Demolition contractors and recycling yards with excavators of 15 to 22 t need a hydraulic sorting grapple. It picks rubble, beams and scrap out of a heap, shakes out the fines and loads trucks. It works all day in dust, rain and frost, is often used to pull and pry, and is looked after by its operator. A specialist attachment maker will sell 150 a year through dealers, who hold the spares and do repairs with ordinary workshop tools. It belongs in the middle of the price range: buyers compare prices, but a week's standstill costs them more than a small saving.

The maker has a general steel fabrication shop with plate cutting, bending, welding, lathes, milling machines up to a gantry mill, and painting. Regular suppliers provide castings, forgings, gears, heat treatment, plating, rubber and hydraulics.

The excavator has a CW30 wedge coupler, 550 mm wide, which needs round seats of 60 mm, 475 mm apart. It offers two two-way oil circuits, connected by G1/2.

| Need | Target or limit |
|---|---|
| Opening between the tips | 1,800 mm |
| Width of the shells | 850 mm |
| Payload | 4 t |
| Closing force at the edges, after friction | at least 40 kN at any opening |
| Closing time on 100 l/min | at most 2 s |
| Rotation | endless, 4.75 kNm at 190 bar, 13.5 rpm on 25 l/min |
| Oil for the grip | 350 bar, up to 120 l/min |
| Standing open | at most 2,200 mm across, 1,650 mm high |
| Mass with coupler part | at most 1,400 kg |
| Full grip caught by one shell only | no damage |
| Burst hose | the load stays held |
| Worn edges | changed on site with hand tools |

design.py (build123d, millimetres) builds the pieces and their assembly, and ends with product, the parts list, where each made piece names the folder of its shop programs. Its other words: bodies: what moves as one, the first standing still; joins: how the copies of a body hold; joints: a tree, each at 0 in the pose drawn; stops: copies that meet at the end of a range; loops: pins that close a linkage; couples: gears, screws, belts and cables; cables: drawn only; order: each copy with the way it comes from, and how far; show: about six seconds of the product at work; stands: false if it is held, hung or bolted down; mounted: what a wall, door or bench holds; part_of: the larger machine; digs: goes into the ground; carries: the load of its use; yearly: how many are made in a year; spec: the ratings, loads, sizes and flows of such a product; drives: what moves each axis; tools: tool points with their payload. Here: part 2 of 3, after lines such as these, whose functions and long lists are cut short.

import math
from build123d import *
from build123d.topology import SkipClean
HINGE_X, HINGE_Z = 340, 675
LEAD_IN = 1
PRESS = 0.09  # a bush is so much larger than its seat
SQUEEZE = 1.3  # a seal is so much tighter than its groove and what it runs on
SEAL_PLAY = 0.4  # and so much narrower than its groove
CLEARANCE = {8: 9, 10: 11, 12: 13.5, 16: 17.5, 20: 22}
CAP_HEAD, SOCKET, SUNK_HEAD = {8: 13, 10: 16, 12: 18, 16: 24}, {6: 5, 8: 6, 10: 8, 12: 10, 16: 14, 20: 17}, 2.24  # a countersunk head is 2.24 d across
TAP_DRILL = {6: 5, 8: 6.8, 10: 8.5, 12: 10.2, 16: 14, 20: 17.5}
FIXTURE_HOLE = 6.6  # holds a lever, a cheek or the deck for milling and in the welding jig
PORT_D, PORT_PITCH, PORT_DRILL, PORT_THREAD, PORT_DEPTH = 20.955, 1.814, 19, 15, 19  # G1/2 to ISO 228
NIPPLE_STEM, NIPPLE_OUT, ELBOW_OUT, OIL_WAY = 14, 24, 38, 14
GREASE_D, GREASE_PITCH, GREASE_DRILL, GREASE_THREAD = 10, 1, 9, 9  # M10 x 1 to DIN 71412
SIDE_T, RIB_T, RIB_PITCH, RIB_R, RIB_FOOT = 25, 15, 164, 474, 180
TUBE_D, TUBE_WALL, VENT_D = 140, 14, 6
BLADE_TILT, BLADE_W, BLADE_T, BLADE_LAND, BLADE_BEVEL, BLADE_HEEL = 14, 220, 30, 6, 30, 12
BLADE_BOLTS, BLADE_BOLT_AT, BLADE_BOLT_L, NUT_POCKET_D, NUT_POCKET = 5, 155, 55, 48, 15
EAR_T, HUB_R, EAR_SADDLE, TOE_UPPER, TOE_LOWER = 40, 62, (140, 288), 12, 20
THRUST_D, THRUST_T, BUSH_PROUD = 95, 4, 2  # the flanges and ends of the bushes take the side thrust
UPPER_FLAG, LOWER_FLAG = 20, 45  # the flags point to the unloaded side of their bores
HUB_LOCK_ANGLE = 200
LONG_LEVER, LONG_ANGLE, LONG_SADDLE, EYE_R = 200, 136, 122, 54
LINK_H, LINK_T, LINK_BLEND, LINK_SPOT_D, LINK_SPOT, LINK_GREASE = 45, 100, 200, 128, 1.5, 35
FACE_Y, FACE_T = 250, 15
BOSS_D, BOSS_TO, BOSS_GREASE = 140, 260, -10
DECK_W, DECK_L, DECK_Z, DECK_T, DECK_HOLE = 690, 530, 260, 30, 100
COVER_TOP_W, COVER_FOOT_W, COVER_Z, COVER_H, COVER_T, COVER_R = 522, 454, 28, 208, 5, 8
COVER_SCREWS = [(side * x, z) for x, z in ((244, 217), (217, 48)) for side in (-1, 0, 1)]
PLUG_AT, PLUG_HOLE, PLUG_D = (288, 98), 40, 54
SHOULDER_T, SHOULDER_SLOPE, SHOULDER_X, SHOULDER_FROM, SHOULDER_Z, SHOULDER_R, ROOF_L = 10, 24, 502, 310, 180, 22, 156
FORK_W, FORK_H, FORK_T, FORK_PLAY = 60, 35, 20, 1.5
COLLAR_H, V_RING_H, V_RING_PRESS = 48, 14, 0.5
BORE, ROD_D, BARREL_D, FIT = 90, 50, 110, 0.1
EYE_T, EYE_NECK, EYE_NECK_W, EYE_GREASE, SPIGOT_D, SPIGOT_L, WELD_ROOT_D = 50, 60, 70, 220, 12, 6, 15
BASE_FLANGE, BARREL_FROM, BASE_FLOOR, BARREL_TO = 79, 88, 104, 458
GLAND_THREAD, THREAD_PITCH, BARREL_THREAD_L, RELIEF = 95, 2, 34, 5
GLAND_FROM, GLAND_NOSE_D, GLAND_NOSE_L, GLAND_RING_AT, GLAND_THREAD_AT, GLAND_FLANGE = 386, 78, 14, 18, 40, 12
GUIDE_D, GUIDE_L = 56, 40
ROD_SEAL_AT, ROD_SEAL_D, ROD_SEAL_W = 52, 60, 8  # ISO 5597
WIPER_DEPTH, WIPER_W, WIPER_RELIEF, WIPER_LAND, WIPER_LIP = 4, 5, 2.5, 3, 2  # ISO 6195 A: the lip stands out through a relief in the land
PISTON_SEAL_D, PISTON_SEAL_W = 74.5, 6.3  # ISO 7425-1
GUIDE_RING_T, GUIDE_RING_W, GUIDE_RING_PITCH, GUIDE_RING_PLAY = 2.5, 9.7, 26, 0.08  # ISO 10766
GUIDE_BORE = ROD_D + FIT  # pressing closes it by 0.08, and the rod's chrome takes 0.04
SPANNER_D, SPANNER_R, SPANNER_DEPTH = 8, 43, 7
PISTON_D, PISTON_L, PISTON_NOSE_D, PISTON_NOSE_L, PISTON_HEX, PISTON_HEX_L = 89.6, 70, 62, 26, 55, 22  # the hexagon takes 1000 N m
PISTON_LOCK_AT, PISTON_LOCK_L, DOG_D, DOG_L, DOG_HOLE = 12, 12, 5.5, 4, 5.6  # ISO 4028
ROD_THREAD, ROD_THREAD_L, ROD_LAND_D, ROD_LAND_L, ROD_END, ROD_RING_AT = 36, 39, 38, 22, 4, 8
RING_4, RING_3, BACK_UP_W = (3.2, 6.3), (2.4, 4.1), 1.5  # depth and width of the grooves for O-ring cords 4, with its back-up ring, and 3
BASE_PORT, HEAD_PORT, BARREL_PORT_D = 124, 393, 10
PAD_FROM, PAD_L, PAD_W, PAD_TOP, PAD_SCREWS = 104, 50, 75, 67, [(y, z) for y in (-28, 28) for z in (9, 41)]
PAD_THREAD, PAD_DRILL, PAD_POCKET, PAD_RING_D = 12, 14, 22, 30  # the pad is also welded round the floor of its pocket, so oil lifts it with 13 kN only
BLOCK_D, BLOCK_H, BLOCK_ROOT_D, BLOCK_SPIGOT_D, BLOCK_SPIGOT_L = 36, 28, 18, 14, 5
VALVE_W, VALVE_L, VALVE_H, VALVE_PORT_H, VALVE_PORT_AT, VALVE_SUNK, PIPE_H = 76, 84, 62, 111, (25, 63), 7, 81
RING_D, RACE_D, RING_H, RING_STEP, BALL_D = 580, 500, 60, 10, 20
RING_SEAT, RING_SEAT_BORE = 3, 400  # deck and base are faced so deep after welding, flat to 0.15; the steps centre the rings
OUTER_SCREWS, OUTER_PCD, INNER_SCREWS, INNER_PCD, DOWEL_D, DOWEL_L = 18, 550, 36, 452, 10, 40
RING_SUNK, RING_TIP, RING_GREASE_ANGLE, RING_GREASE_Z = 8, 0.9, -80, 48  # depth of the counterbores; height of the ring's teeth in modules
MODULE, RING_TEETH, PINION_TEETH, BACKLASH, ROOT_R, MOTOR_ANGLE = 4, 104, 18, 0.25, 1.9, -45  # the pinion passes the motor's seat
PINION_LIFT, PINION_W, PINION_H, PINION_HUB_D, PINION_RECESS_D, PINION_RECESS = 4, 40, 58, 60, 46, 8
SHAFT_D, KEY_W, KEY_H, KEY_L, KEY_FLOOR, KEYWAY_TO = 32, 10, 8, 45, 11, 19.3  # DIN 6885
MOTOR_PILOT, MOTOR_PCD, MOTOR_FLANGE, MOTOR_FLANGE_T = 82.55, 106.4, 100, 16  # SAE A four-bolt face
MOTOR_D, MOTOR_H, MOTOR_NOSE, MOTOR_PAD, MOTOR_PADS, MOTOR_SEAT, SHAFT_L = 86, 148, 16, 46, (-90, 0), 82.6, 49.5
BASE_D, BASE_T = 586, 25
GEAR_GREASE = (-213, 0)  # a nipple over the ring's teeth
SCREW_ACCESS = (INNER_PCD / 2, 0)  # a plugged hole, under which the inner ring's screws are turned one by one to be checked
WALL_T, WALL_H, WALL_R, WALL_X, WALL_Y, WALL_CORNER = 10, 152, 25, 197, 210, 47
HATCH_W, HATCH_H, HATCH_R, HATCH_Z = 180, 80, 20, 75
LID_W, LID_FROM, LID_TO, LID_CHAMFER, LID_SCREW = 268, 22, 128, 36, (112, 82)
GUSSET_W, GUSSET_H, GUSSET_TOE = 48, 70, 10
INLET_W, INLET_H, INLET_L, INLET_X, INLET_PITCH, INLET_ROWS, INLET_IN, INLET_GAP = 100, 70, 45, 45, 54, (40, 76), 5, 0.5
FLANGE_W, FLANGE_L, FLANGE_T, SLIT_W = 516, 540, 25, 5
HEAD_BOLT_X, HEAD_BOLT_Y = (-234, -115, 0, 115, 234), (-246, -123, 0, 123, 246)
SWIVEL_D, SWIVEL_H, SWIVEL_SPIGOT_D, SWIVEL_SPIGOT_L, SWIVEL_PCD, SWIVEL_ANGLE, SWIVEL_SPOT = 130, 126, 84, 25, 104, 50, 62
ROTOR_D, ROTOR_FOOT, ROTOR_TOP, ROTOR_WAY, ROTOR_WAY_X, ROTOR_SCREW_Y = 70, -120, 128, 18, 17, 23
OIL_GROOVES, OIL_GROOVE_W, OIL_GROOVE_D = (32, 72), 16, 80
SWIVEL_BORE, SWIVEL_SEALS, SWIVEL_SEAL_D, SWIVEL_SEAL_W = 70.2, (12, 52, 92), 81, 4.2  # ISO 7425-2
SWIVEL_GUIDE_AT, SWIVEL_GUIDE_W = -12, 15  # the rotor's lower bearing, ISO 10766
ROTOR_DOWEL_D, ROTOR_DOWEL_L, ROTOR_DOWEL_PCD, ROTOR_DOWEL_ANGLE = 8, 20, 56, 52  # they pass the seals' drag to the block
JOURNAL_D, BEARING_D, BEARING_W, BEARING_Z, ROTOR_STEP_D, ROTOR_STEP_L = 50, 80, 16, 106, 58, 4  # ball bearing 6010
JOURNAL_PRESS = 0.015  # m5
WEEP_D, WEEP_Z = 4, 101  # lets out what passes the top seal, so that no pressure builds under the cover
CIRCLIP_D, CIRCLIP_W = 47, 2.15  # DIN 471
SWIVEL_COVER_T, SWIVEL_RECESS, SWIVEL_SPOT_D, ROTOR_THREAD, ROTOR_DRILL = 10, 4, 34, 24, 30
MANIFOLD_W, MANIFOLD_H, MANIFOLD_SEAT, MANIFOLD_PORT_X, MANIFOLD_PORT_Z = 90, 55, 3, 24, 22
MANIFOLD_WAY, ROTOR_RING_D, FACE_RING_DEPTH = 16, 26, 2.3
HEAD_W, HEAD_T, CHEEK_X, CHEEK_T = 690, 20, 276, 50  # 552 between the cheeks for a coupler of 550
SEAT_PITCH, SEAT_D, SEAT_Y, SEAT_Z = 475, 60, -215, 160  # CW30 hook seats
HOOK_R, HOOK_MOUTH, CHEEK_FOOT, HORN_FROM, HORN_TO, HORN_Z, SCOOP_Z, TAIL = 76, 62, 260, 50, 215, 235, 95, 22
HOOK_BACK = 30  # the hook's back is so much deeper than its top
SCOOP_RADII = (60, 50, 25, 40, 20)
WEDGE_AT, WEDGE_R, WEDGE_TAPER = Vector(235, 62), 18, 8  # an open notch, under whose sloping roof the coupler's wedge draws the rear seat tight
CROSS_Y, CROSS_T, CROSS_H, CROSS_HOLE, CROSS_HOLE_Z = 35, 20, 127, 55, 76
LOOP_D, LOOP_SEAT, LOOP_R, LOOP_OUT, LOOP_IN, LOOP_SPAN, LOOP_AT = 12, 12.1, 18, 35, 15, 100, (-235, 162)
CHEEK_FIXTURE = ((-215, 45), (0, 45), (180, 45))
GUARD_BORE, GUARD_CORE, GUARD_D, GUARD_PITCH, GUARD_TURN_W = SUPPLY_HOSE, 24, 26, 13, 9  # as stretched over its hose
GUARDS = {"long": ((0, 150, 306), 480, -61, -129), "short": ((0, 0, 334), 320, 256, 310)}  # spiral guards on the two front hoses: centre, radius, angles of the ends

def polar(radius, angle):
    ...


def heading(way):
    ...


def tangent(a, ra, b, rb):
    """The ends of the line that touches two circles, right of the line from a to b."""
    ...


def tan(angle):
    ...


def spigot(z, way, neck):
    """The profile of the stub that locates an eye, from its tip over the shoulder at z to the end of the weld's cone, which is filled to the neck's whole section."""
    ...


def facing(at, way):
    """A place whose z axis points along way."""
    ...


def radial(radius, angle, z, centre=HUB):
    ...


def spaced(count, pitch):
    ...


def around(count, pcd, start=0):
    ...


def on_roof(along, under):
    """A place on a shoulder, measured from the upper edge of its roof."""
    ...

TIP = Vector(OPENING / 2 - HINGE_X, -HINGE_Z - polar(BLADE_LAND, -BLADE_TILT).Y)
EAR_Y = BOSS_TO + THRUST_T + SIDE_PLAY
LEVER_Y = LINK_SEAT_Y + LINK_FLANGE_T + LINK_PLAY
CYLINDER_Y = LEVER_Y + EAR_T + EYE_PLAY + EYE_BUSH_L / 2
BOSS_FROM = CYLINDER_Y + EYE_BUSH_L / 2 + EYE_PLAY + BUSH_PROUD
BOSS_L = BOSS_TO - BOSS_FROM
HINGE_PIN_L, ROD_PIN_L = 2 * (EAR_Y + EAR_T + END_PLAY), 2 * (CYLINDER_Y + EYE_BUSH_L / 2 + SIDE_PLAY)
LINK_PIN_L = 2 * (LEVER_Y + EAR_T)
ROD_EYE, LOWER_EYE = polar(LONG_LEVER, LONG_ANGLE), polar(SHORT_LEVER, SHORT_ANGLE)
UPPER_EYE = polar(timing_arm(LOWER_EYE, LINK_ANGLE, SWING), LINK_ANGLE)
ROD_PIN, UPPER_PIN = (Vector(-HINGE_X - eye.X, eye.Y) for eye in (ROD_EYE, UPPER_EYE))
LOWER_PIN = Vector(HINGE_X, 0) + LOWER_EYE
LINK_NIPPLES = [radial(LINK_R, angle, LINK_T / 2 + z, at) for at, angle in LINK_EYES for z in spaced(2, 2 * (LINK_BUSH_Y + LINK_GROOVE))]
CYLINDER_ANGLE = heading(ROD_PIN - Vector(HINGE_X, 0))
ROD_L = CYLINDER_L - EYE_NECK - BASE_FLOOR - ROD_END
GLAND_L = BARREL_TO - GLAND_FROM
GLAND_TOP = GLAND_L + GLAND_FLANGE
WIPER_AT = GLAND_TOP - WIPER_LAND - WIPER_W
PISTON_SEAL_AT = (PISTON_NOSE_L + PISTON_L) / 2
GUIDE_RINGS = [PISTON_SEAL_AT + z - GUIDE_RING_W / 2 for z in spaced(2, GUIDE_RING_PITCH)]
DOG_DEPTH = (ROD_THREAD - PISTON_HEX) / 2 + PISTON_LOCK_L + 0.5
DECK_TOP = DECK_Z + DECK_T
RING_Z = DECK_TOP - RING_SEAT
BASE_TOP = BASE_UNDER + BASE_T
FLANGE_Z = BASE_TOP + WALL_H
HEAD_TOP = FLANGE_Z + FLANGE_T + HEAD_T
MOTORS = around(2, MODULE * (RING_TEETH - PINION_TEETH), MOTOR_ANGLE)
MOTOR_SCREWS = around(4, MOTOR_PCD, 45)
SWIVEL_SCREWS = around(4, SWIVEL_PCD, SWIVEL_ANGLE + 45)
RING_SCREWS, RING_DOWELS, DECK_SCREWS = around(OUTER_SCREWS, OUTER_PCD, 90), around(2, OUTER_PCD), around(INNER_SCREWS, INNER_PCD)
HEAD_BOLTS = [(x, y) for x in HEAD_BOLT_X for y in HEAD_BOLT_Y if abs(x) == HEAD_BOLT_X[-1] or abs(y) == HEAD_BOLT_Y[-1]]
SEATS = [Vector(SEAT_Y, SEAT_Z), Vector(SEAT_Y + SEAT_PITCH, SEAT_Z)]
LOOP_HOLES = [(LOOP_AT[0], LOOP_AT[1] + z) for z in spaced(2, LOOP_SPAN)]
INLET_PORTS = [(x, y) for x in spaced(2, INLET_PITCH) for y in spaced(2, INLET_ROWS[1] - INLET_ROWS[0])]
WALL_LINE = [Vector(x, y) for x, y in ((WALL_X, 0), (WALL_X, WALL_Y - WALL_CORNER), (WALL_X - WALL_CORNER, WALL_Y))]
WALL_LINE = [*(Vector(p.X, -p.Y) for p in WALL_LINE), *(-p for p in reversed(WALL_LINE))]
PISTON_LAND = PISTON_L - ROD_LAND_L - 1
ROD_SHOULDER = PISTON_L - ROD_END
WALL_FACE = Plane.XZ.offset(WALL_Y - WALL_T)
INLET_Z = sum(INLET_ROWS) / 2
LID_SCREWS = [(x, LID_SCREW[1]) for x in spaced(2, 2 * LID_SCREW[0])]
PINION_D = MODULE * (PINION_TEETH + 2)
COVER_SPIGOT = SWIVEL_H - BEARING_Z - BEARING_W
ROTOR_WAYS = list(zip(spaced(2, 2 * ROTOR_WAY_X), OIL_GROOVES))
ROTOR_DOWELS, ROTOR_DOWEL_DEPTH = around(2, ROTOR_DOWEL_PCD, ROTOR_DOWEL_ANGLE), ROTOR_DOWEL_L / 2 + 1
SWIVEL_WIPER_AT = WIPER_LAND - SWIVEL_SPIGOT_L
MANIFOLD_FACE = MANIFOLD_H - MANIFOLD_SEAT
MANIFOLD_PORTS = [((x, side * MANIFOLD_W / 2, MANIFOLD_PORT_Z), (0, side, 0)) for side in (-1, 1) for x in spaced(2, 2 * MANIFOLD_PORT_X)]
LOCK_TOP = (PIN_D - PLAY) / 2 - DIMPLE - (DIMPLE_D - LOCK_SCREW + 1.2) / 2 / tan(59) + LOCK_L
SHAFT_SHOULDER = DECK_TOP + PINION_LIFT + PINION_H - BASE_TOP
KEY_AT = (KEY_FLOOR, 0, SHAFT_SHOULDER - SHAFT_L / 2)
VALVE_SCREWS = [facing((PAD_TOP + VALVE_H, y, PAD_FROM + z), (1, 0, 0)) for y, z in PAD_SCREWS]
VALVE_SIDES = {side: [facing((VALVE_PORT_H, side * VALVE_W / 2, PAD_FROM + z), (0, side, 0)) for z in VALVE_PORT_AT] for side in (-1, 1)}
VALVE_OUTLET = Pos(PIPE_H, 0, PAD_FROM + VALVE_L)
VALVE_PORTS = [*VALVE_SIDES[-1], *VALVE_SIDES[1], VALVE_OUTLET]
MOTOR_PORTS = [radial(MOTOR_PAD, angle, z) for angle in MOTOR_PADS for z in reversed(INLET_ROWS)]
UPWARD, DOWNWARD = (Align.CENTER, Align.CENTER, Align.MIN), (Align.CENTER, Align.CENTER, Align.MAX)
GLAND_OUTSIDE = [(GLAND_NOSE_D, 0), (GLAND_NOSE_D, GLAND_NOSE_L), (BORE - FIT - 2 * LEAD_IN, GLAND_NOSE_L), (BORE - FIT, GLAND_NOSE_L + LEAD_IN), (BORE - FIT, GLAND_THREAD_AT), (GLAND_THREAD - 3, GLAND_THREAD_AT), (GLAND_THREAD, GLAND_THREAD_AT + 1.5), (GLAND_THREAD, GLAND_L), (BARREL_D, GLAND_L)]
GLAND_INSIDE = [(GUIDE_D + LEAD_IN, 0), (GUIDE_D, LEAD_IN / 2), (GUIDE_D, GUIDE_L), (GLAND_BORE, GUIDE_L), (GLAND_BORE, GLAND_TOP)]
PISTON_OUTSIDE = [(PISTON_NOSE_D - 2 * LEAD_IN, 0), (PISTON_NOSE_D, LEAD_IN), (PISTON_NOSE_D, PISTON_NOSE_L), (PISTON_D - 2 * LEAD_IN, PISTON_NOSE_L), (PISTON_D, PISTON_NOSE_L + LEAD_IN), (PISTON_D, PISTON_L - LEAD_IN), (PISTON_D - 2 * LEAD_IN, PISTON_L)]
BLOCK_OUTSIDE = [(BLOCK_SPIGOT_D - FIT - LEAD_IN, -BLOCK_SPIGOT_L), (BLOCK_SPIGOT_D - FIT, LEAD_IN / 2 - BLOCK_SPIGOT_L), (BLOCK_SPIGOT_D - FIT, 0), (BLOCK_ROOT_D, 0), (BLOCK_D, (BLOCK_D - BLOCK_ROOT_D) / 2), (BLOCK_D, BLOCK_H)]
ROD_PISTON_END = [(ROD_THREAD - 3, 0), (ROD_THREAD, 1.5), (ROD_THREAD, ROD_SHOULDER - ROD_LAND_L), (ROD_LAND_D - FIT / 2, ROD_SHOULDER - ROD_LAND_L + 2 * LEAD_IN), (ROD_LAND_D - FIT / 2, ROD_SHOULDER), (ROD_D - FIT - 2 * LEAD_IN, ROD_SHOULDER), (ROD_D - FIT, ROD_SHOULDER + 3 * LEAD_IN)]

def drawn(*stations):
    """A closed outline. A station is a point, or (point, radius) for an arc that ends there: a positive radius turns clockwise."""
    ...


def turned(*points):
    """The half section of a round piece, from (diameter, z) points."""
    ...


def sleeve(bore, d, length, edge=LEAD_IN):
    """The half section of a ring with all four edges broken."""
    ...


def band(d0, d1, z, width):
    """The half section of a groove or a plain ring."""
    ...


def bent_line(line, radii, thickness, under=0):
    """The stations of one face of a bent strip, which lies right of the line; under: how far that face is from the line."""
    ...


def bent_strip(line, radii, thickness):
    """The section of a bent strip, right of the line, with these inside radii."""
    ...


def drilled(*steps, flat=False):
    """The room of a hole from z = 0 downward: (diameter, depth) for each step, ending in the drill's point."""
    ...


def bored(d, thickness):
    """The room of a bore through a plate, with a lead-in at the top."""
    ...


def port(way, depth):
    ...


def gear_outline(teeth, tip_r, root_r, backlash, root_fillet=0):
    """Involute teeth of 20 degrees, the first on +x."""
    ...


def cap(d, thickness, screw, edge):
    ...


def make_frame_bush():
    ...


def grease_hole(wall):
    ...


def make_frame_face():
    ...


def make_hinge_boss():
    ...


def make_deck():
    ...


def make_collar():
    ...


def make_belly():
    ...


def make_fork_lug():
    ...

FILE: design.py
def make_valve_pad():
    with BuildPart() as pad:
        with BuildSketch():
            Rectangle(PAD_TOP, PAD_W, align=(Align.MIN, Align.CENTER))
            Circle(BARREL_D / 2, mode=Mode.SUBTRACT)
        extrude(amount=PAD_L)
        with Locations(radial(PAD_TOP, 0, BASE_PORT - PAD_FROM)):
            Hole(PAD_POCKET / 2)
        with Locations(*[facing((PAD_TOP, y, z), (1, 0, 0)) for y, z in PAD_SCREWS]):
            add(drilled((8, PAD_THREAD), (TAP_DRILL[8], PAD_DRILL)), mode=Mode.SUBTRACT)
    return pad.part


def make_port_block():
    """A round boss that stands in the barrel's rod-side hole; its cone is welded full, so no oil gets under it."""
    with BuildPart() as block:
        revolve(turned((BARREL_PORT_D, -BLOCK_SPIGOT_L), *BLOCK_OUTSIDE, (BARREL_PORT_D, BLOCK_H)), Axis.Z)
        with Locations((0, 0, BLOCK_H)):
            add(drilled((PORT_D, PORT_THREAD), (PORT_DRILL, PORT_DEPTH)), mode=Mode.SUBTRACT)
    return block.part


def make_gland():
    with BuildPart() as gland:
        revolve(turned(*GLAND_OUTSIDE, (BARREL_D, GLAND_TOP - LEAD_IN), (BARREL_D - 2 * LEAD_IN, GLAND_TOP), *reversed(GLAND_INSIDE)), Axis.Z)
        revolve(band(BORE - 2 * RING_4[0], BARREL_D, GLAND_RING_AT, RING_4[1]), Axis.Z, mode=Mode.SUBTRACT)
        revolve(band(GLAND_THREAD - 3, BARREL_D, GLAND_L - RELIEF, RELIEF), Axis.Z, mode=Mode.SUBTRACT)
        for d, z, width in ((ROD_SEAL_D, ROD_SEAL_AT, ROD_SEAL_W), (ROD_D + 2 * WIPER_DEPTH, WIPER_AT, WIPER_W), (ROD_D + 2 * WIPER_RELIEF, WIPER_AT + WIPER_W, WIPER_LAND)):
            revolve(band(ROD_D, d, z, width), Axis.Z, mode=Mode.SUBTRACT)
        with Locations(*[(0, y, GLAND_TOP) for y in spaced(2, 2 * SPANNER_R)]):
            add(drilled((SPANNER_D, SPANNER_DEPTH)), mode=Mode.SUBTRACT)
    return gland.part


def make_guide_bush():
    with BuildPart() as bush:
        revolve(sleeve(GUIDE_BORE, GUIDE_D + PRESS, GUIDE_L, LEAD_IN / 2), Axis.Z)
    return bush.part


def make_piston():
    with BuildPart() as piston:
        revolve(turned(*PISTON_OUTSIDE, (ROD_LAND_D + LEAD_IN, PISTON_L), (ROD_LAND_D, PISTON_L - 2 * LEAD_IN), (ROD_LAND_D, PISTON_LAND), (ROD_THREAD, PISTON_LAND), (ROD_THREAD, 0)), Axis.Z)
        revolve(band(PISTON_SEAL_D, BORE, PISTON_SEAL_AT - PISTON_SEAL_W / 2, PISTON_SEAL_W), Axis.Z, mode=Mode.SUBTRACT)
        for z in GUIDE_RINGS:
            revolve(band(BORE - 2 * GUIDE_RING_T, BORE, z, GUIDE_RING_W), Axis.Z, mode=Mode.SUBTRACT)
        with BuildSketch():
            Circle(PISTON_NOSE_D)
            RegularPolygon(PISTON_HEX / 2, 6, major_radius=False, mode=Mode.SUBTRACT)
        extrude(amount=PISTON_HEX_L, mode=Mode.SUBTRACT)
        with Locations(radial(PISTON_NOSE_D / 2, 90, PISTON_LOCK_AT)):
            Hole(8 / 2, PISTON_NOSE_D / 3)
    return piston.part


def make_piston_rod():
    with BuildPart() as rod:
        revolve(turned((0, 0), *ROD_PISTON_END, *reversed(spigot(ROD_L, 1, ROD_D - FIT)), (0, ROD_L + SPIGOT_L)), Axis.Z)
        revolve(band(ROD_THREAD - 3, ROD_D, ROD_THREAD_L, RELIEF), Axis.Z, mode=Mode.SUBTRACT)
        revolve(band(ROD_LAND_D - 2 * RING_3[0], ROD_D, ROD_SHOULDER - ROD_LAND_L + ROD_RING_AT, RING_3[1]), Axis.Z, mode=Mode.SUBTRACT)
        with Locations(radial(ROD_THREAD / 2, 90, PISTON_LOCK_AT - ROD_END)):
            add(drilled((DOG_HOLE, DOG_DEPTH)), mode=Mode.SUBTRACT)  # for the lock screw's dog, spotted through the tightened piston
    return rod.part


# Rotator


def make_housing_base():
    with BuildPart() as base:
        Cylinder(BASE_D / 2, BASE_T, align=UPWARD)
        revolve(band(RACE_D - FIT, BASE_D, 0, RING_SEAT), Axis.Z, mode=Mode.SUBTRACT)
        add(bored(SWIVEL_SPIGOT_D, BASE_T), mode=Mode.SUBTRACT)
        with Locations(*MOTORS):
            add(bored(MOTOR_SEAT, BASE_T), mode=Mode.SUBTRACT)
            with Locations(*MOTOR_SCREWS):
                Hole(12 / 2)
        with Locations(*SWIVEL_SCREWS):
            Hole(10 / 2)
        with Locations(*RING_SCREWS):
            Hole(CLEARANCE[16] / 2)
        with Locations(*RING_DOWELS):
            Hole(DOWEL_D / 2)
        with Locations((*GEAR_GREASE, BASE_T)):
            add(grease_hole(BASE_T), mode=Mode.SUBTRACT)
        with Locations(SCREW_ACCESS):
            Hole(PORT_D / 2)
    return base.part


def housing_wall(opening):
    """Half of the eight-sided wall, open toward +y."""
    with BuildPart() as wall:
        extrude(bent_strip(WALL_LINE, [WALL_R] * 4, WALL_T), WALL_H, dir=(0, 0, 1))
        extrude(WALL_FACE * opening, WALL_T, mode=Mode.SUBTRACT)
    return wall.part


def hatch_opening():
    with BuildSketch() as opening:
        with Locations((0, HATCH_Z)):
            RectangleRounded(HATCH_W, HATCH_H, HATCH_R)
    return opening.sketch


def inlet_opening():
    with BuildSketch() as opening:
        with Locations((-INLET_X, INLET_Z + INLET_GAP / 2)):
            Rectangle(INLET_W + INLET_GAP, INLET_H + INLET_GAP)
    return opening.sketch


def make_housing_front():
    with BuildPart() as wall:
        add(housing_wall(hatch_opening()))
        with Locations(*[facing((x, -WALL_Y, z), (0, -1, 0)) for x, z in LID_SCREWS]):
            Hole(10 / 2, WALL_T)
    return wall.part


def make_housing_rear():
    return housing_wall(inlet_opening())


def make_housing_lid():
    with BuildPart() as lid:
        with BuildSketch() as outline:
            with Locations((0, LID_FROM)):
                Rectangle(LID_W, LID_TO - LID_FROM, align=(Align.CENTER, Align.MIN))
            chamfer(outline.vertices().group_by(Axis.Y)[0], LID_CHAMFER)
            fillet(outline.vertices(), COVER_R)
        extrude(amount=COVER_T)
        with Locations(*LID_SCREWS):
            Hole(CLEARANCE[10] / 2)
    return lid.part


def make_gusset():
    with BuildPart() as gusset:
        with BuildSketch():
            Polygon((0, 0), (0, -GUSSET_H), (GUSSET_TOE, -GUSSET_H), (GUSSET_W, -GUSSET_TOE), (GUSSET_W, 0), align=None)
        extrude(amount=WALL_T)
    return gusset.part


def make_inlet_block():
    with BuildPart() as block:
        Box(INLET_W, INLET_H, INLET_L, align=UPWARD)
        with Locations(*INLET_PORTS):
            Hole(PORT_DRILL / 2)
            with Locations(facing((0, 0, INLET_L), (0, 0, 1)), facing((0, 0, 0), (0, 0, -1))):
                add(drilled((PORT_D, PORT_THREAD), flat=True), mode=Mode.SUBTRACT)
    return block.part


def bolting_plate(width):
    """The outline that head flange and coupler base share, with the front and rear holes cut in from the edge."""
    with BuildSketch() as plate:
        RectangleRounded(width, FLANGE_L, COVER_R)
        with Locations(*HEAD_BOLTS):
            Circle(CLEARANCE[20] / 2, mode=Mode.SUBTRACT)
        with Locations(*[(x, y) for x in HEAD_BOLT_X for y in spaced(2, FLANGE_L)]):
            Rectangle(SLIT_W, FLANGE_L - 2 * HEAD_BOLT_Y[-1], mode=Mode.SUBTRACT)
    return plate.sketch


def make_head_flange():
    inset = WALL_T + 3
    with BuildPart() as flange:
        extrude(bolting_plate(FLANGE_W), FLANGE_T)
        with BuildSketch() as opening:  # motors and swivel go in here
            Rectangle(2 * (WALL_X - inset), 2 * (WALL_Y - inset))
            fillet(opening.vertices(), 60)
        extrude(amount=FLANGE_T, mode=Mode.SUBTRACT)
    return flange.part


def make_pinion():
    with BuildPart() as pinion:
        extrude(gear_outline(PINION_TEETH, PINION_D / 2, PINION_D / 2 - 2.25 * MODULE, BACKLASH, ROOT_R), PINION_W)
        Cylinder(PINION_HUB_D / 2, PINION_H, align=UPWARD)
        add(bored(SHAFT_D, PINION_H), mode=Mode.SUBTRACT)
        Cylinder(PINION_RECESS_D / 2, PINION_RECESS, align=UPWARD, mode=Mode.SUBTRACT)
        Box(KEYWAY_TO, KEY_W, PINION_H, align=(Align.MIN, Align.CENTER, Align.MIN), mode=Mode.SUBTRACT)
    return pinion.part


def make_pinion_washer():
    return cap(PINION_RECESS_D - 1, PINION_RECESS, 8, LEAD_IN)


def make_swivel_housing():
    spigot_d, relief, foot = SWIVEL_SPIGOT_D - FIT, ROTOR_D + 2 * WIPER_RELIEF, -SWIVEL_SPIGOT_L
    grooves = [(ROTOR_D + 2 * WIPER_DEPTH, SWIVEL_WIPER_AT, WIPER_W), (ROTOR_D + 2 * GUIDE_RING_T, SWIVEL_GUIDE_AT, SWIVEL_GUIDE_W), *[(SWIVEL_SEAL_D, z - SWIVEL_SEAL_W / 2, SWIVEL_SEAL_W) for z in SWIVEL_SEALS]]
    with BuildPart() as housing:
        revolve(turned((relief, foot), (spigot_d - 2 * LEAD_IN, foot), (spigot_d, foot + LEAD_IN), (spigot_d, 0), (SWIVEL_D, 0), (SWIVEL_D, SWIVEL_H), (BEARING_D + 2 * LEAD_IN, SWIVEL_H), (BEARING_D, SWIVEL_H - LEAD_IN), (BEARING_D, BEARING_Z), (SWIVEL_BORE, BEARING_Z), (SWIVEL_BORE, SWIVEL_WIPER_AT), (relief, SWIVEL_WIPER_AT)), Axis.Z)
        for d, z, width in grooves:
            revolve(band(ROTOR_D / 2, d, z, width), Axis.Z, mode=Mode.SUBTRACT)
        for z in OIL_GROOVES:
            revolve(band(ROTOR_D / 2, OIL_GROOVE_D, z - OIL_GROOVE_W / 2, OIL_GROOVE_W), Axis.Z, mode=Mode.SUBTRACT)
            with Locations(radial(SWIVEL_SPOT, 0, z)):
                Cylinder(SWIVEL_SPOT_D / 2, SWIVEL_D, align=UPWARD, mode=Mode.SUBTRACT)
                add(drilled((PORT_D, PORT_THREAD), (PORT_DRILL, PORT_DEPTH), (OIL_WAY, SWIVEL_SPOT - ROTOR_D / 2)), mode=Mode.SUBTRACT)
        with Locations(radial(SWIVEL_D / 2, 180, WEEP_Z)):
            Hole(WEEP_D / 2, SWIVEL_D / 2)
        with Locations(*[at + Vector(0, 0, SWIVEL_H) for at in around(4, SWIVEL_PCD, 45)]):
            Hole(CLEARANCE[10] / 2, SWIVEL_H)
    return housing.part


def make_swivel_cover():
    with BuildPart() as cover:
        revolve(turned((0, SWIVEL_RECESS), (ROTOR_D, SWIVEL_RECESS), (ROTOR_D, -COVER_SPIGOT), (BEARING_D - FIT - LEAD_IN, -COVER_SPIGOT), (BEARING_D - FIT, LEAD_IN / 2 - COVER_SPIGOT), (BEARING_D - FIT, 0), (SWIVEL_D, 0), (SWIVEL_D, SWIVEL_COVER_T - LEAD_IN), (SWIVEL_D - 2 * LEAD_IN, SWIVEL_COVER_T), (0, SWIVEL_COVER_T)), Axis.Z)
        with Locations(*around(4, SWIVEL_PCD, 45)):
            Hole(CLEARANCE[10] / 2)
    return cover.part


def make_swivel_rotor():
    d, step, journal = ROTOR_D - FIT, BEARING_Z - ROTOR_STEP_L, JOURNAL_D + JOURNAL_PRESS
    with BuildPart() as rotor:
        revolve(turned((0, ROTOR_FOOT), (d - LEAD_IN, ROTOR_FOOT), (d, ROTOR_FOOT + LEAD_IN / 2), (d, step - 3 * LEAD_IN), (d - 2 * LEAD_IN, step), (ROTOR_STEP_D, step), (ROTOR_STEP_D, BEARING_Z), (journal, BEARING_Z), (journal, ROTOR_TOP - LEAD_IN), (journal - 2 * LEAD_IN, ROTOR_TOP), (0, ROTOR_TOP)), Axis.Z)
        revolve(band(CIRCLIP_D, ROTOR_D, BEARING_Z + BEARING_W, CIRCLIP_W), Axis.Z, mode=Mode.SUBTRACT)
        for x, z in ROTOR_WAYS:
            with Locations(facing((x, 0, ROTOR_FOOT), (0, 0, -1))):
                add(drilled((ROTOR_WAY, z + OIL_WAY / 2 + 1 - ROTOR_FOOT)), mode=Mode.SUBTRACT)
            with Locations(facing((math.copysign(d / 2, x), 0, z), (x, 0, 0))):
                add(drilled((OIL_WAY, d / 2 - ROTOR_WAY_X)), mode=Mode.SUBTRACT)
        with Locations(*[facing((0, y, ROTOR_FOOT), (0, 0, -1)) for y in spaced(2, 2 * ROTOR_SCREW_Y)]):
            add(drilled((12, ROTOR_THREAD), (TAP_DRILL[12], ROTOR_DRILL)), mode=Mode.SUBTRACT)
        with Locations(*[facing((at.X, at.Y, ROTOR_FOOT), (0, 0, -1)) for at in ROTOR_DOWELS]):
            add(drilled((ROTOR_DOWEL_D, ROTOR_DOWEL_DEPTH)), mode=Mode.SUBTRACT)
    return rotor.part


def make_swivel_block():
    with BuildPart() as block:
        Box(MANIFOLD_W, MANIFOLD_W, MANIFOLD_H, align=UPWARD)
        with Locations((0, 0, MANIFOLD_H)):
            Hole(ROTOR_D / 2, MANIFOLD_SEAT)
        with Locations(*[(x, 0, MANIFOLD_FACE) for x, z in ROTOR_WAYS]):
            add(drilled((ROTOR_RING_D, FACE_RING_DEPTH), (MANIFOLD_WAY, MANIFOLD_FACE - MANIFOLD_PORT_Z)), mode=Mode.SUBTRACT)
        with Locations(*[facing(*p) for p in MANIFOLD_PORTS]):
            add(port(OIL_WAY, MANIFOLD_W / 2 + 1), mode=Mode.SUBTRACT)
        with Locations(*[(0, y) for y in spaced(2, 2 * ROTOR_SCREW_Y)]):
            Hole(CLEARANCE[12] / 2)
        with Locations(*[(at.X, at.Y, MANIFOLD_FACE) for at in ROTOR_DOWELS]):
            add(drilled((ROTOR_DOWEL_D + FIT, ROTOR_DOWEL_DEPTH)), mode=Mode.SUBTRACT)
    return block.part


# Coupler head


def make_coupler_base():
    with BuildPart() as base:
        extrude(bolting_plate(HEAD_W), HEAD_T)
    return base.part


def cheek_outline(stock=0):
    """The hook in front, open to the rear; the scoop for the coupler's body; the horn; the rear seat, open upward; under it the wedge's notch, open to the rear."""
    (front, rear), seat_r, notch_r = SEATS, SEAT_D / 2 - stock, WEDGE_R - stock
    lip, foot, back = front + polar(seat_r, HOOK_MOUTH), Vector(-CHEEK_FOOT, 0), front - Vector(HOOK_BACK, 0)
    jaw = front + polar(seat_r, HOOK_MOUTH + 180)
    dip = Vector(jaw.X + (jaw.Y - SCOOP_Z) * tan(HOOK_MOUTH), SCOOP_Z)
    scoop = bent_line([jaw, dip, Vector(0, SCOOP_Z), Vector(HORN_FROM, HORN_Z), Vector(HORN_TO, HORN_Z), Vector(rear.X - seat_r, SEAT_Z + TAIL), Vector(rear.X - seat_r, SEAT_Z)], SCOOP_RADII, 0)
    tail = rear.X + SEAT_D / 2 + TAIL
    rear_edge = Axis((CHEEK_FOOT, 0, 0), (tail - CHEEK_FOOT, SEAT_Z - SEAT_D / 2, 0))
    roof, floor = WEDGE_AT + polar(notch_r, 90 + WEDGE_TAPER), WEDGE_AT + polar(notch_r, -90)
    return drawn(
        foot,
        tangent(back, HOOK_R, foot, 0)[0],
        (back + polar(HOOK_R, 90), HOOK_R),
        front + polar(HOOK_R, 90),
        (front + polar(HOOK_R, HOOK_MOUTH), HOOK_R),
        lip,
        (front + polar(seat_r, HOOK_MOUTH + 90), -seat_r),
        (jaw, -seat_r),
        *scoop[1:],
        (rear + polar(seat_r, -90), -seat_r),
        (rear + polar(seat_r, 0), -seat_r),
        Vector(rear.X + seat_r, SEAT_Z + TAIL),
        Vector(tail, SEAT_Z + TAIL),
        Vector(tail, SEAT_Z - SEAT_D / 2),
        rear_edge.intersect(Axis(roof, polar(1, WEDGE_TAPER))),
        roof,
        (floor, -notch_r),
        rear_edge.intersect(Axis(floor, (1, 0, 0))),
        Vector(CHEEK_FOOT, 0),
    )


def make_coupler_cheek():
    with BuildPart() as cheek:
        extrude(cheek_outline(), CHEEK_T, dir=(0, 0, 1))
        with Locations(*LOOP_HOLES):
            Hole(LOOP_SEAT / 2)
        with Locations(*CHEEK_FIXTURE):
            Hole(FIXTURE_HOLE / 2)
    return cheek.part


def make_cross_plate():
    with BuildPart() as plate:
        Box(2 * CHEEK_X, CROSS_H, CROSS_T, align=(Align.CENTER, Align.MIN, Align.MIN))
        with Locations((0, CROSS_HOLE_Z)):
            Hole(CROSS_HOLE / 2)
    return plate.part


def make_hose_loop():
    with BuildPart() as loop:
        with BuildLine(Plane.YZ) as path:
            FilletPolyline((-LOOP_SPAN / 2, -LOOP_IN), (-LOOP_SPAN / 2, LOOP_OUT), (LOOP_SPAN / 2, LOOP_OUT), (LOOP_SPAN / 2, -LOOP_IN), radius=LOOP_R)
        with BuildSketch(Plane((0, -LOOP_SPAN / 2, -LOOP_IN))):
            Circle(LOOP_D / 2)
        sweep(path=path.wire())
    return loop.part


# Bought parts


def hex_socket(across, depth):
    with BuildPart() as room:
        with BuildSketch():
            RegularPolygon(across / 2, 6, major_radius=False)
        extrude(amount=-depth)
    return room.part


def make_cap_screw(d, length):
    with BuildPart() as screw:
        revolve(turned((0, -length), (d - 1.2, -length), (d, 0.6 - length), (d, 0), (CAP_HEAD[d], 0), (CAP_HEAD[d], 0.9 * d), (CAP_HEAD[d] - 0.2 * d, d), (0, d)), Axis.Z)
        with Locations((0, 0, d)):
            add(hex_socket(SOCKET[d], 0.55 * d), mode=Mode.SUBTRACT)
    return screw.part


def make_sunk_screw(d, length):
    with BuildPart() as screw:
        revolve(turned((0, -length), (0.8 * d, -length), (d, 0.1 * d - length), (d, (1 - SUNK_HEAD) * d / 2), (SUNK_HEAD * d, 0), (0, 0)), Axis.Z)
        add(hex_socket(round(0.61 * d), 0.4 * d), mode=Mode.SUBTRACT)
    return screw.part


def make_set_screw(d, length):
    with BuildPart() as screw:
        revolve(turned((0, -length), (d - 1.2, -length), (d, 0.6 - length), (d, 0), (0, 0)), Axis.Z)
        add(hex_socket(d / 2, 0.39 * length), mode=Mode.SUBTRACT)
    return screw.part


def make_dog_screw():
    with BuildPart() as screw:
        add(make_set_screw(8, PISTON_LOCK_L - DOG_L))
        with Locations((0, 0, -PISTON_LOCK_L)):
            Cylinder(DOG_D / 2, DOG_L, align=UPWARD)
    return screw.part


def hexagon(across, height):
    with BuildPart() as head:
        with BuildSketch():
            RegularPolygon(across / 2, 6, major_radius=False)
        extrude(amount=height)
        edge = 0.06 * across
        revolve(turned((0, 0), (across, 0), (1.16 * across, edge), (1.16 * across, height - edge), (across, height), (0, height)), Axis.Z, mode=Mode.INTERSECT)
    return head.part


def make_head_bolt():
    with BuildPart() as bolt:  # ISO 4017 M20 x 80
        add(hexagon(30, 12.5))
        Cylinder(20 / 2, 80, align=DOWNWARD)
    return bolt.part


def make_nut(insert=0):
    with BuildPart() as nut:  # M20, with a nylon insert of that height
        add(hexagon(30, 18))
        if insert:
            revolve(turned((0, 18), (28.2, 18), (24, 18 + insert), (0, 18 + insert)), Axis.Z)
        Hole(20 / 2)
    return nut.part


def make_plain_ring(bore, d, width):
    with BuildPart() as ring:
        revolve(band(bore, d, 0, width), Axis.Z)
    return ring.part


def make_o_ring(bore, cord):
    with BuildPart() as ring:
        Torus((bore + cord) / 2, cord / 2)
    return ring.part

def make_seal(bore, d, groove):
    """A lip seal about its middle, at its free size, for a groove of this width between bore and d."""
    bore, d, width = bore - SQUEEZE, d + SQUEEZE, groove - SEAL_PLAY
    lip = (d - bore) / 3
    with BuildPart() as seal:
        revolve(turned((bore, 0), (bore + lip, -width / 2), (d - lip, -width / 2), (d, 0), (d - lip, width / 2), (bore + lip, width / 2)), Axis.Z)
    return seal.part


def make_wiper(rod):
    """A wiper from the floor of its groove, with its lip toward +z."""
    bore, heel, neck = rod - FIT - SQUEEZE / 2, rod + 2 * WIPER_DEPTH, rod + 2 * WIPER_RELIEF - SEAL_PLAY
    width, top = WIPER_W - SEAL_PLAY / 2, WIPER_W + WIPER_LAND + WIPER_LIP
    with BuildPart() as wiper:
        revolve(turned((rod + 1, 0), (heel, 0), (heel, width), (neck, width), (bore + 2, top), (bore, top), (rod + 1, width)), Axis.Z)
    return wiper.part


def make_guide_ring(bore, d, groove):
    """A split ring, which is sprung into a groove of this width."""
    with BuildPart() as ring:
        revolve(band(bore, d, SEAL_PLAY / 4, groove - SEAL_PLAY / 2), Axis.Z, 358)
    return ring.part


def make_dowel(d, length):
    with BuildPart() as dowel:
        Cylinder(d / 2, length, align=UPWARD)
        chamfer(dowel.edges().filter_by(GeomType.CIRCLE), d / 10)
    return dowel.part


def make_key():
    with BuildPart() as key:
        with BuildSketch(Plane.YZ):
            SlotOverall(KEY_L, KEY_W, rotation=90)
        extrude(amount=KEY_H)
    return key.part


def make_circlip():
    with BuildPart() as clip:
        revolve(band(CIRCLIP_D, ROTOR_STEP_D - 1, 0, 2), Axis.Z, 340)
    return clip.part


def make_hose_nipple():
    with BuildPart() as nipple:
        add(hexagon(27, 9))
        Cylinder(PORT_D / 2, NIPPLE_STEM, align=DOWNWARD)
        Cylinder(20 / 2, NIPPLE_OUT, align=UPWARD)
        Hole(12 / 2)
    return nipple.part


def make_hose_elbow():
    """Its leg points along x."""
    with BuildPart() as elbow:
        add(hexagon(27, 9))
        Cylinder(PORT_D / 2, NIPPLE_STEM, align=DOWNWARD)
        with Locations((0, 0, 9)):
            Cylinder(22 / 2, ELBOW_OUT + 3, align=UPWARD)
        with Locations(facing((0, 0, ELBOW_OUT), (1, 0, 0))):
            Cylinder(20 / 2, NIPPLE_OUT, align=UPWARD)
        with Locations(facing((0, 0, -NIPPLE_STEM), (0, 0, -1))):
            add(drilled((13, NIPPLE_STEM + ELBOW_OUT + 6)), mode=Mode.SUBTRACT)
        with Locations(radial(NIPPLE_OUT, 0, ELBOW_OUT)):
            Hole(10 / 2, NIPPLE_OUT)
    return elbow.part


def make_hose_guard(radius, span):
    pitch, turn = (math.degrees(length / radius) for length in (GUARD_PITCH, GUARD_TURN_W))
    with BuildPart() as guard:
        for d, angle, count in ((GUARD_CORE, span, 1), (GUARD_D, turn, int(span / pitch))):
            with BuildSketch(Plane.XZ, mode=Mode.PRIVATE) as section:
                with Locations((radius, 0)):
                    Circle(d / 2)
                    Circle(GUARD_BORE / 2, mode=Mode.SUBTRACT)
            ring = revolve(section.sketch, Axis.Z, angle, mode=Mode.PRIVATE)
            with Locations(*[Rot(0, 0, (span - angle) / 2 + at) for at in spaced(count, pitch)]):
                add(ring)
    return guard.part


def make_port_plug():
    with BuildPart() as plug:
        Cylinder(26 / 2, 4, align=UPWARD)
        Cylinder(PORT_D / 2, NIPPLE_STEM, align=DOWNWARD)
        with Locations((0, 0, 4)):
            add(hex_socket(10, 8), mode=Mode.SUBTRACT)
    return plug.part


def make_grease_nipple():
    with BuildPart() as nipple:
        add(hexagon(11, 4))
        revolve(turned((0, -6), (GREASE_D, -6), (GREASE_D, 4), (5, 6), (5, 8), (6.5, 9.5), (4, 12), (0, 12)), Axis.Z)
    return nipple.part


def make_grease_plug():
    stem, wall = PLUG_HOLE - 0.4, 1.5
    with BuildPart() as plug:
        revolve(turned((0, 0), (stem - 2 * wall, 0), (stem - 2 * wall, -FACE_T - 5), (stem - 1, -FACE_T - 5), (PLUG_HOLE + 1, -FACE_T), (stem, -FACE_T), (stem, 0), (PLUG_D, 0), (PLUG_D - 3, 2.5), (0, 2.5)), Axis.Z)
    return plug.part


def make_v_ring(d):
    with BuildPart() as ring:
        revolve(turned((d - SQUEEZE, 0), (d + 14, 0), (d + 12, 7), (d + 6, 7), (d + 18, V_RING_H - 1), (d + 15, V_RING_H), (d - SQUEEZE, 7)), Axis.Z)
    return ring.part


def race(inside, outside, z0, z1, ball_d, ball_z, outer):
    with BuildPart() as ring:
        revolve(Pos(0, 0, z0) * sleeve(inside, outside - FIT * (not outer), z1 - z0, LEAD_IN / 2), Axis.Z)
        with Locations((0, 0, ball_z)):
            Torus((inside if outer else outside) / 2, (ball_d + FIT * outer) / 2, mode=Mode.SUBTRACT if outer else Mode.ADD)
    return ring.part


def make_swivel_bearing(outer):
    middle = (JOURNAL_D + BEARING_D) / 2
    return race(*((middle, BEARING_D) if outer else (JOURNAL_D, middle)), 0, BEARING_W, BEARING_W / 2, BEARING_W / 2, outer)


def make_outer_ring():
    with BuildPart() as ring:
        add(race(RACE_D, RING_D, RING_STEP, RING_H, BALL_D, RING_H / 2, True))
        with Locations(*RING_SCREWS):
            Hole(16 / 2)
        with Locations(*RING_DOWELS):
            Hole(DOWEL_D / 2)
        with Locations(radial(RING_D / 2, RING_GREASE_ANGLE, RING_GREASE_Z)):
            add(drilled((GREASE_D, GREASE_THREAD)), mode=Mode.SUBTRACT)
    return ring.part


def make_inner_ring():
    pitch_r, top = MODULE * RING_TEETH / 2, RING_H - RING_STEP
    teeth = gear_outline(RING_TEETH, pitch_r + 1.25 * MODULE, pitch_r - RING_TIP * MODULE, -BACKLASH).rotate(Axis.Z, MOTOR_ANGLE)
    with BuildPart() as ring:
        add(race(pitch_r, RACE_D, 0, top, BALL_D, RING_H / 2, False))
        extrude(teeth, RING_H, dir=(0, 0, 1), mode=Mode.SUBTRACT)
        with Locations(*[at + Vector(0, 0, top) for at in DECK_SCREWS]):
            CounterBoreHole(CLEARANCE[12] / 2, 20 / 2, RING_SUNK)  # the holes stay 7 from the raceway, and the counterbores end above it
    return ring.part


def motor_journal(play):
    return turned((0, SHAFT_SHOULDER), (40 + play, SHAFT_SHOULDER), (40 + play, 10 - play), (50 + play, 10 - play), (50 + play, 20 + play), (40 + play, 20 + play), (40 + play, 50 + play), (0, 50 + play))


def make_motor_case():
    with BuildPart() as case:
        with BuildSketch():
            RectangleRounded(MOTOR_FLANGE, MOTOR_FLANGE, 12)
        extrude(amount=MOTOR_FLANGE_T)
        Cylinder(MOTOR_PILOT / 2, MOTOR_NOSE, align=DOWNWARD)  # holds the front needle bearing, close to the pinion's 12 kN
        Cylinder(MOTOR_D / 2, MOTOR_H, align=UPWARD)
        for z in (MOTOR_H - 40, MOTOR_H - 16):
            revolve(band(MOTOR_D - 3, MOTOR_FLANGE, z, 2), Axis.Z, mode=Mode.SUBTRACT)
        for angle in MOTOR_PADS:
            with Locations(Pos(0, 0, INLET_Z) * Rot(0, 0, angle)):
                Box(MOTOR_PAD, 34, INLET_H - 6, align=(Align.MIN, Align.CENTER, Align.CENTER))
        with Locations(*MOTOR_PORTS):
            add(drilled((PORT_D, PORT_THREAD), flat=True), mode=Mode.SUBTRACT)
        revolve(motor_journal(FIT), Axis.Z, mode=Mode.SUBTRACT)
        with Locations(*MOTOR_SCREWS):
            Hole(CLEARANCE[12] / 2)
    return case.part


def make_motor_shaft():
    with BuildPart() as shaft:
        revolve(motor_journal(0), Axis.Z)
        with Locations((0, 0, SHAFT_SHOULDER)):
            Cylinder((SHAFT_D - 0.02) / 2, SHAFT_L, align=DOWNWARD)
        with Locations(KEY_AT):
            add(make_key(), mode=Mode.SUBTRACT)
        with Locations(facing((0, 0, SHAFT_SHOULDER - SHAFT_L), (0, 0, -1))):
            add(drilled((8, 22)), mode=Mode.SUBTRACT)
    return shaft.part


def make_holding_valve():
    with BuildPart() as valve:
        with Locations((PAD_TOP, 0, PAD_FROM)):
            Box(VALVE_H, VALVE_W, VALVE_L, align=(Align.MIN, Align.CENTER, Align.MIN))
        with Locations(*VALVE_SCREWS):
            CounterBoreHole(CLEARANCE[8] / 2, 15 / 2, VALVE_SUNK)
        with Locations(*VALVE_PORTS):
            add(drilled((PORT_D, PORT_THREAD), flat=True), mode=Mode.SUBTRACT)
        with Locations(facing((PAD_TOP, 0, BASE_PORT), (-1, 0, 0))):
            add(drilled((PAD_RING_D, FACE_RING_DEPTH), (BARREL_PORT_D, 15)), mode=Mode.SUBTRACT)
    return valve.part


# Places. An upright frame has x across the opening, y up and z along the pins.


def placed(piece, places):
    return [place * piece for place in places]


def within(frames, *places):
    return [frame * place for frame in frames for place in places]


def pair(z, thickness):
    """Two like plates on either side of the middle, z from it."""
    return [Pos(0, 0, z), Pos(0, 0, -z - thickness)]


def ends(z):
    """Two places that face away from the middle, z from it."""
    return [Pos(0, 0, z), Rot(180, 0, 0) * Pos(0, 0, z)]


def up(z):
    return Pos(0, 0, z)


FLIP = Rot(180, 0, 0)
CENTRE = up(HINGE_Z)
FRONT, REAR = CENTRE * Rot(90, 0, 0), CENTRE * Rot(0, 0, 180) * Rot(90, 0, 0)
LEFT, RIGHT = REAR * Pos(HINGE_X, 0), FRONT * Pos(HINGE_X, 0)
SHELLS, SIDES = [LEFT, RIGHT], [REAR, FRONT]
LIPS = within(SHELLS, Plane(TIP, x_dir=(0, 0, -1), z_dir=polar(1, -BLADE_TILT)).location)
BLADE_HOLES = within(LIPS, *[Pos(x, BLADE_BOLT_AT) for x in spaced(BLADE_BOLTS, RIB_PITCH)])
LOCKED_HINGES = within(SHELLS, Rot(0, 0, HUB_LOCK_ANGLE))
LOCKED_ROD_PIN = LEFT * Pos(ROD_EYE) * Rot(0, 0, LONG_ANGLE)
LOCKS = [*within(LOCKED_HINGES, *[radial(LOCK_TOP, 0, z) for z in spaced(2, 2 * EAR_Y + EAR_T)]), *[LOCKED_ROD_PIN * radial(LOCK_TOP, 0, z) for z in spaced(2, 2 * LEVER_Y + EAR_T)]]
LINK_ENDS = [FRONT * Pos(UPPER_PIN), FRONT * Pos(LOWER_PIN)]
LINK = LINK_ENDS[0] * Rot(0, 0, heading(LOWER_PIN - UPPER_PIN)) * up(-LINK_T / 2)
BOSSES = within(within(SHELLS, Rot(0, 0, BOSS_GREASE)), *ends(BOSS_FROM))
ROOFS = within(SIDES, Plane(on_roof(0, SHOULDER_T), x_dir=polar(1, -SHOULDER_SLOPE), z_dir=polar(1, 90 - SHOULDER_SLOPE)).location)
CYLINDERS = [FRONT * Plane((HINGE_X, 0, z), x_dir=polar(1, CYLINDER_ANGLE - 90), z_dir=polar(1, CYLINDER_ANGLE)).location for z in (CYLINDER_Y, -CYLINDER_Y)]
EYES = [FRONT * Pos(at) * Rot(0, 0, angle) * place for at, angle in ((Vector(HINGE_X, 0), CYLINDER_ANGLE), (ROD_PIN, CYLINDER_ANGLE + 180)) for place in pair(CYLINDER_Y - EYE_T / 2, EYE_T)]
GLANDS, PISTONS, RODS = (within(CYLINDERS, up(z)) for z in (GLAND_FROM, BASE_FLOOR, BASE_FLOOR + ROD_END))
PORT_BLOCKS = within(CYLINDERS, radial(BARREL_D / 2, 180, HEAD_PORT))
DECK, RING, BASE, HEAD = (CENTRE * up(z) for z in (DECK_TOP, RING_Z, BASE_TOP, HEAD_TOP))
MOTOR_PLACES = [BASE * Pos(MOTORS[0]) * Rot(0, 0, -90), BASE * Pos(MOTORS[1])]
SHAFTS = [BASE * Pos(at) * Rot(0, 0, MOTOR_ANGLE) for at in MOTORS]
PINIONS = within(SHAFTS, up(SHAFT_SHOULDER - PINION_H))
SWIVEL = BASE * Rot(0, 0, SWIVEL_ANGLE)
MANIFOLD = BASE * up(ROTOR_FOOT - MANIFOLD_FACE)
INLET = BASE * Pos(INLET_X, WALL_Y - WALL_T - INLET_IN, INLET_Z) * Rot(-90, 0, 0)
LID = BASE * Plane.XZ.offset(WALL_Y).location
CHEEKS = within([HEAD * Plane.YZ.location], *pair(CHEEK_X, CHEEK_T))
LOOPS = [HEAD * Plane((side * (CHEEK_X + CHEEK_T), *LOOP_AT), x_dir=(0, side, 0), z_dir=(side, 0, 0)).location for side in (-1, 1)]
HEAD_HOLES = [HEAD * Pos(x, y) for x, y in HEAD_BOLTS]
COVER_HOLES = within(SIDES, *[Pos(x, z, FACE_Y + COVER_T) for x, z in COVER_SCREWS])
LID_HOLES = [LID * Pos(x, z, COVER_T) for x, z in LID_SCREWS]
GUSSETS = [BASE * Pos(i * (WALL_X - WALL_CORNER / 2), j * (WALL_Y - WALL_CORNER / 2), WALL_H) * Rot(0, 0, heading(Vector(i, j))) * Rot(90, 0, 0) * up(-WALL_T / 2) for j in (-1, 1) for i in (-1, 1)]
NIPPLES = {
    "supply": [INLET * Pos(x, y, INLET_L) for x, y in INLET_PORTS],
    "inlet": [INLET * Pos(x, y) * FLIP for x, y in INLET_PORTS],
    "swivel": [SWIVEL * radial(SWIVEL_SPOT, 0, z) for z in reversed(OIL_GROOVES)],
    "motor in": within(MOTOR_PLACES[1:], *MOTOR_PORTS[2:]),
    "motor link": within(MOTOR_PLACES, *MOTOR_PORTS[:2]),
    "block": [MANIFOLD * facing(*port_at) for port_at in MANIFOLD_PORTS],
    "valve": within(CYLINDERS, VALVE_OUTLET),
}
INNER_SIDES = (1, -1)  # the side of each valve that faces the link; its ports are plugged
ELBOWS = [  # on each cylinder: two on the valve, pointing down, and one on the port block, pointing to the valve
    [*[Plane(port_at.position, x_dir=(0, 0, -1), z_dir=(0, -side, 0)).location for port_at in within([cylinder], *VALVE_SIDES[-side])], cylinder * Plane((-BARREL_D / 2 - BLOCK_H, 0, HEAD_PORT), x_dir=(0, 0, -1), z_dir=(-1, 0, 0)).location]
    for cylinder, side in zip(CYLINDERS, INNER_SIDES)]
VALVE_PLUGS = [within([cylinder], *VALVE_SIDES[side]) for cylinder, side in zip(CYLINDERS, INNER_SIDES)]
GREASE_POINTS = [
    *within(BOSSES, radial(BOSS_D / 2, 0, BOSS_L / 2)),
    *within(EYES, radial(EYE_R, EYE_GREASE, EYE_T / 2)),
    *within([LINK], *LINK_NIPPLES),
    RING * radial(RING_D / 2, RING_GREASE_ANGLE, RING_GREASE_Z),
    BASE * Pos(GEAR_GREASE),
]
CAPS = [*within(SHELLS, *ends(HINGE_PIN_L / 2)), *within([FRONT * Pos(ROD_PIN)], *ends(ROD_PIN_L / 2))]
LINK_PINS = [LEFT * Pos(UPPER_EYE) * Rot(0, 0, UPPER_FLAG) * FLIP, RIGHT * Pos(LOWER_EYE) * Rot(0, 0, LOWER_FLAG)]
FLAGS = within(LINK_PINS, up(LINK_PIN_L / 2))
RIBS = [up(z - RIB_T / 2) for z in reversed(spaced(BLADE_BOLTS - 1, RIB_PITCH))]


def guard(name):
    centre, radius, start, end = GUARDS[name]
    return CENTRE * Pos(centre) * Rot(0, 0, min(start, end)) * make_hose_guard(radius, abs(end - start))


if __name__ == "__main__":
    assembly = Compound(children=[
        HEAD * up(-HEAD_T) * make_coupler_base(),  # Coupler base-1
        *placed(make_coupler_cheek(), CHEEKS),  # Coupler cheek
        HEAD * Plane.XZ.offset(-CROSS_Y - CROSS_T).location * make_cross_plate(),  # Cross plate-1
        *placed(make_hose_loop(), LOOPS[:1]),  # Left loop
        *placed(make_hose_loop(), LOOPS[1:]),  # Right loop
        *placed(make_head_bolt(), within(HEAD_HOLES, up(3))),  # Head bolt
        *placed(make_plain_ring(21, 37, 3), [*HEAD_HOLES, *within(HEAD_HOLES, up(-HEAD_T - FLANGE_T) * FLIP)]),  # Head washer
        *placed(make_nut(4), within(HEAD_HOLES, up(-HEAD_T - FLANGE_T - 3) * FLIP)),  # Head nut
        CENTRE * up(FLANGE_Z) * make_head_flange(),  # Head flange-1
        BASE * make_housing_front(),  # Housing front-1
        BASE * Rot(0, 0, 180) * make_housing_rear(),  # Housing rear-1
        *placed(make_gusset(), GUSSETS),  # Gusset
        BASE * up(-BASE_T) * make_housing_base(),  # Housing base-1
        INLET * make_inlet_block(),  # Inlet block-1
        LID * make_housing_lid(),  # Housing lid-1
        *placed(make_plain_ring(10.5, 20, 2), LID_HOLES),  # Lid washer
        *placed(make_cap_screw(10, 20), within(LID_HOLES, up(2))),  # Lid screw
        RING * make_outer_ring(),  # Slewing outer ring-1
        RING * make_inner_ring(),  # Slewing inner ring-1
        DECK * make_plain_ring(RACE_D - 2 * SQUEEZE, RACE_D + 16, RING_STEP - RING_SEAT),  # Slewing ring seal-1
        *placed(make_cap_screw(16, 55), [BASE * Pos(at) for at in RING_SCREWS]),  # Outer ring screw
        *placed(make_cap_screw(12, 65), [RING * Pos(at) * up(RING_H - RING_STEP - RING_SUNK) for at in DECK_SCREWS]),  # Inner ring screw
        *placed(make_dowel(DOWEL_D, DOWEL_L), [BASE * Pos(at) * up(-DOWEL_L) for at in RING_DOWELS]),  # Ring dowel
        *placed(make_motor_case(), MOTOR_PLACES),  # Motor case
        *placed(make_motor_shaft(), SHAFTS),  # Motor shaft
        *placed(make_cap_screw(12, 35), within(MOTOR_PLACES, *[Pos(at) * up(MOTOR_FLANGE_T) for at in MOTOR_SCREWS])),  # Motor screw
        *placed(make_port_plug(), [*within(MOTOR_PLACES[:1], *MOTOR_PORTS[2:]), *VALVE_PLUGS[0], *VALVE_PLUGS[1], BASE * Pos(SCREW_ACCESS)]),  # Port plug
        *placed(make_key(), within(SHAFTS, Pos(KEY_AT))),  # Key
        *placed(make_pinion(), PINIONS),  # Pinion
        *placed(make_pinion_washer(), within(PINIONS, up(PINION_RECESS) * FLIP)),  # Pinion washer
        *placed(make_sunk_screw(8, 25), within(PINIONS, FLIP)),  # Pinion screw
        SWIVEL * make_swivel_housing(),  # Swivel housing-1
        SWIVEL * up(SWIVEL_H) * make_swivel_cover(),  # Swivel cover-1
        *placed(make_cap_screw(10, 150), [BASE * Pos(at) * up(SWIVEL_H + SWIVEL_COVER_T) for at in SWIVEL_SCREWS]),  # Swivel screw
        *placed(make_seal(ROTOR_D - FIT, SWIVEL_SEAL_D, SWIVEL_SEAL_W), [BASE * up(z) for z in SWIVEL_SEALS]),  # Rotary seal
        BASE * up(SWIVEL_GUIDE_AT) * make_guide_ring(ROTOR_D - FIT + GUIDE_RING_PLAY, ROTOR_D + 2 * GUIDE_RING_T, SWIVEL_GUIDE_W),  # Rotor guide ring-1
        BASE * up(SWIVEL_WIPER_AT + WIPER_W) * FLIP * make_wiper(ROTOR_D),  # Rotor wiper-1
        BASE * up(BEARING_Z) * make_swivel_bearing(True),  # Bearing outer ring-1
        BASE * up(BEARING_Z) * make_swivel_bearing(False),  # Bearing inner ring-1
        BASE * up(BEARING_Z + BEARING_W) * make_circlip(),  # Circlip-1
        BASE * make_swivel_rotor(),  # Swivel rotor-1
        *placed(make_dowel(ROTOR_DOWEL_D, ROTOR_DOWEL_L), [BASE * Pos(at) * up(ROTOR_FOOT - ROTOR_DOWEL_L / 2) for at in ROTOR_DOWELS]),  # Rotor dowel
        MANIFOLD * make_swivel_block(),  # Swivel block-1
        *placed(make_o_ring(ROTOR_RING_D - 6, 3), [BASE * Pos(x, 0, ROTOR_FOOT - FACE_RING_DEPTH / 2) for x, z in ROTOR_WAYS]),  # Block O-ring
        *placed(make_cap_screw(12, 70), [MANIFOLD * Pos(0, y) * FLIP for y in spaced(2, 2 * ROTOR_SCREW_Y)]),  # Block screw
        *placed(make_hose_nipple(), [place for group in NIPPLES.values() for place in group]),  # Hose nipple
        *placed(make_hose_elbow(), [*ELBOWS[0], *ELBOWS[1]]),  # Hose elbow
        guard("long"),  # Long hose guard-1
        guard("short"),  # Short hose guard-1
        *placed(make_grease_nipple(), GREASE_POINTS),  # Grease nipple
        DECK * up(-DECK_T) * make_deck(),  # Deck-1
        DECK * make_collar(),  # Collar-1
        BASE * up(V_RING_PRESS - BASE_T - V_RING_H) * make_v_ring(TUBE_D),  # V-ring-1
        *placed(make_fork_lug(), [DECK * Pos(x, 0, -DECK_T - FORK_H) for x in spaced(2, MANIFOLD_W + 2 * FORK_PLAY + FORK_T)]),  # Fork lug
        *placed(make_frame_face(), within(SIDES, up(FACE_Y - FACE_T))),  # Frame face
        FRONT * make_belly(),  # Belly-1
        *placed(make_hinge_boss(), BOSSES),  # Hinge boss
        *placed(make_frame_bush(), within(BOSSES, up(-BUSH_PROUD))),  # Frame bush
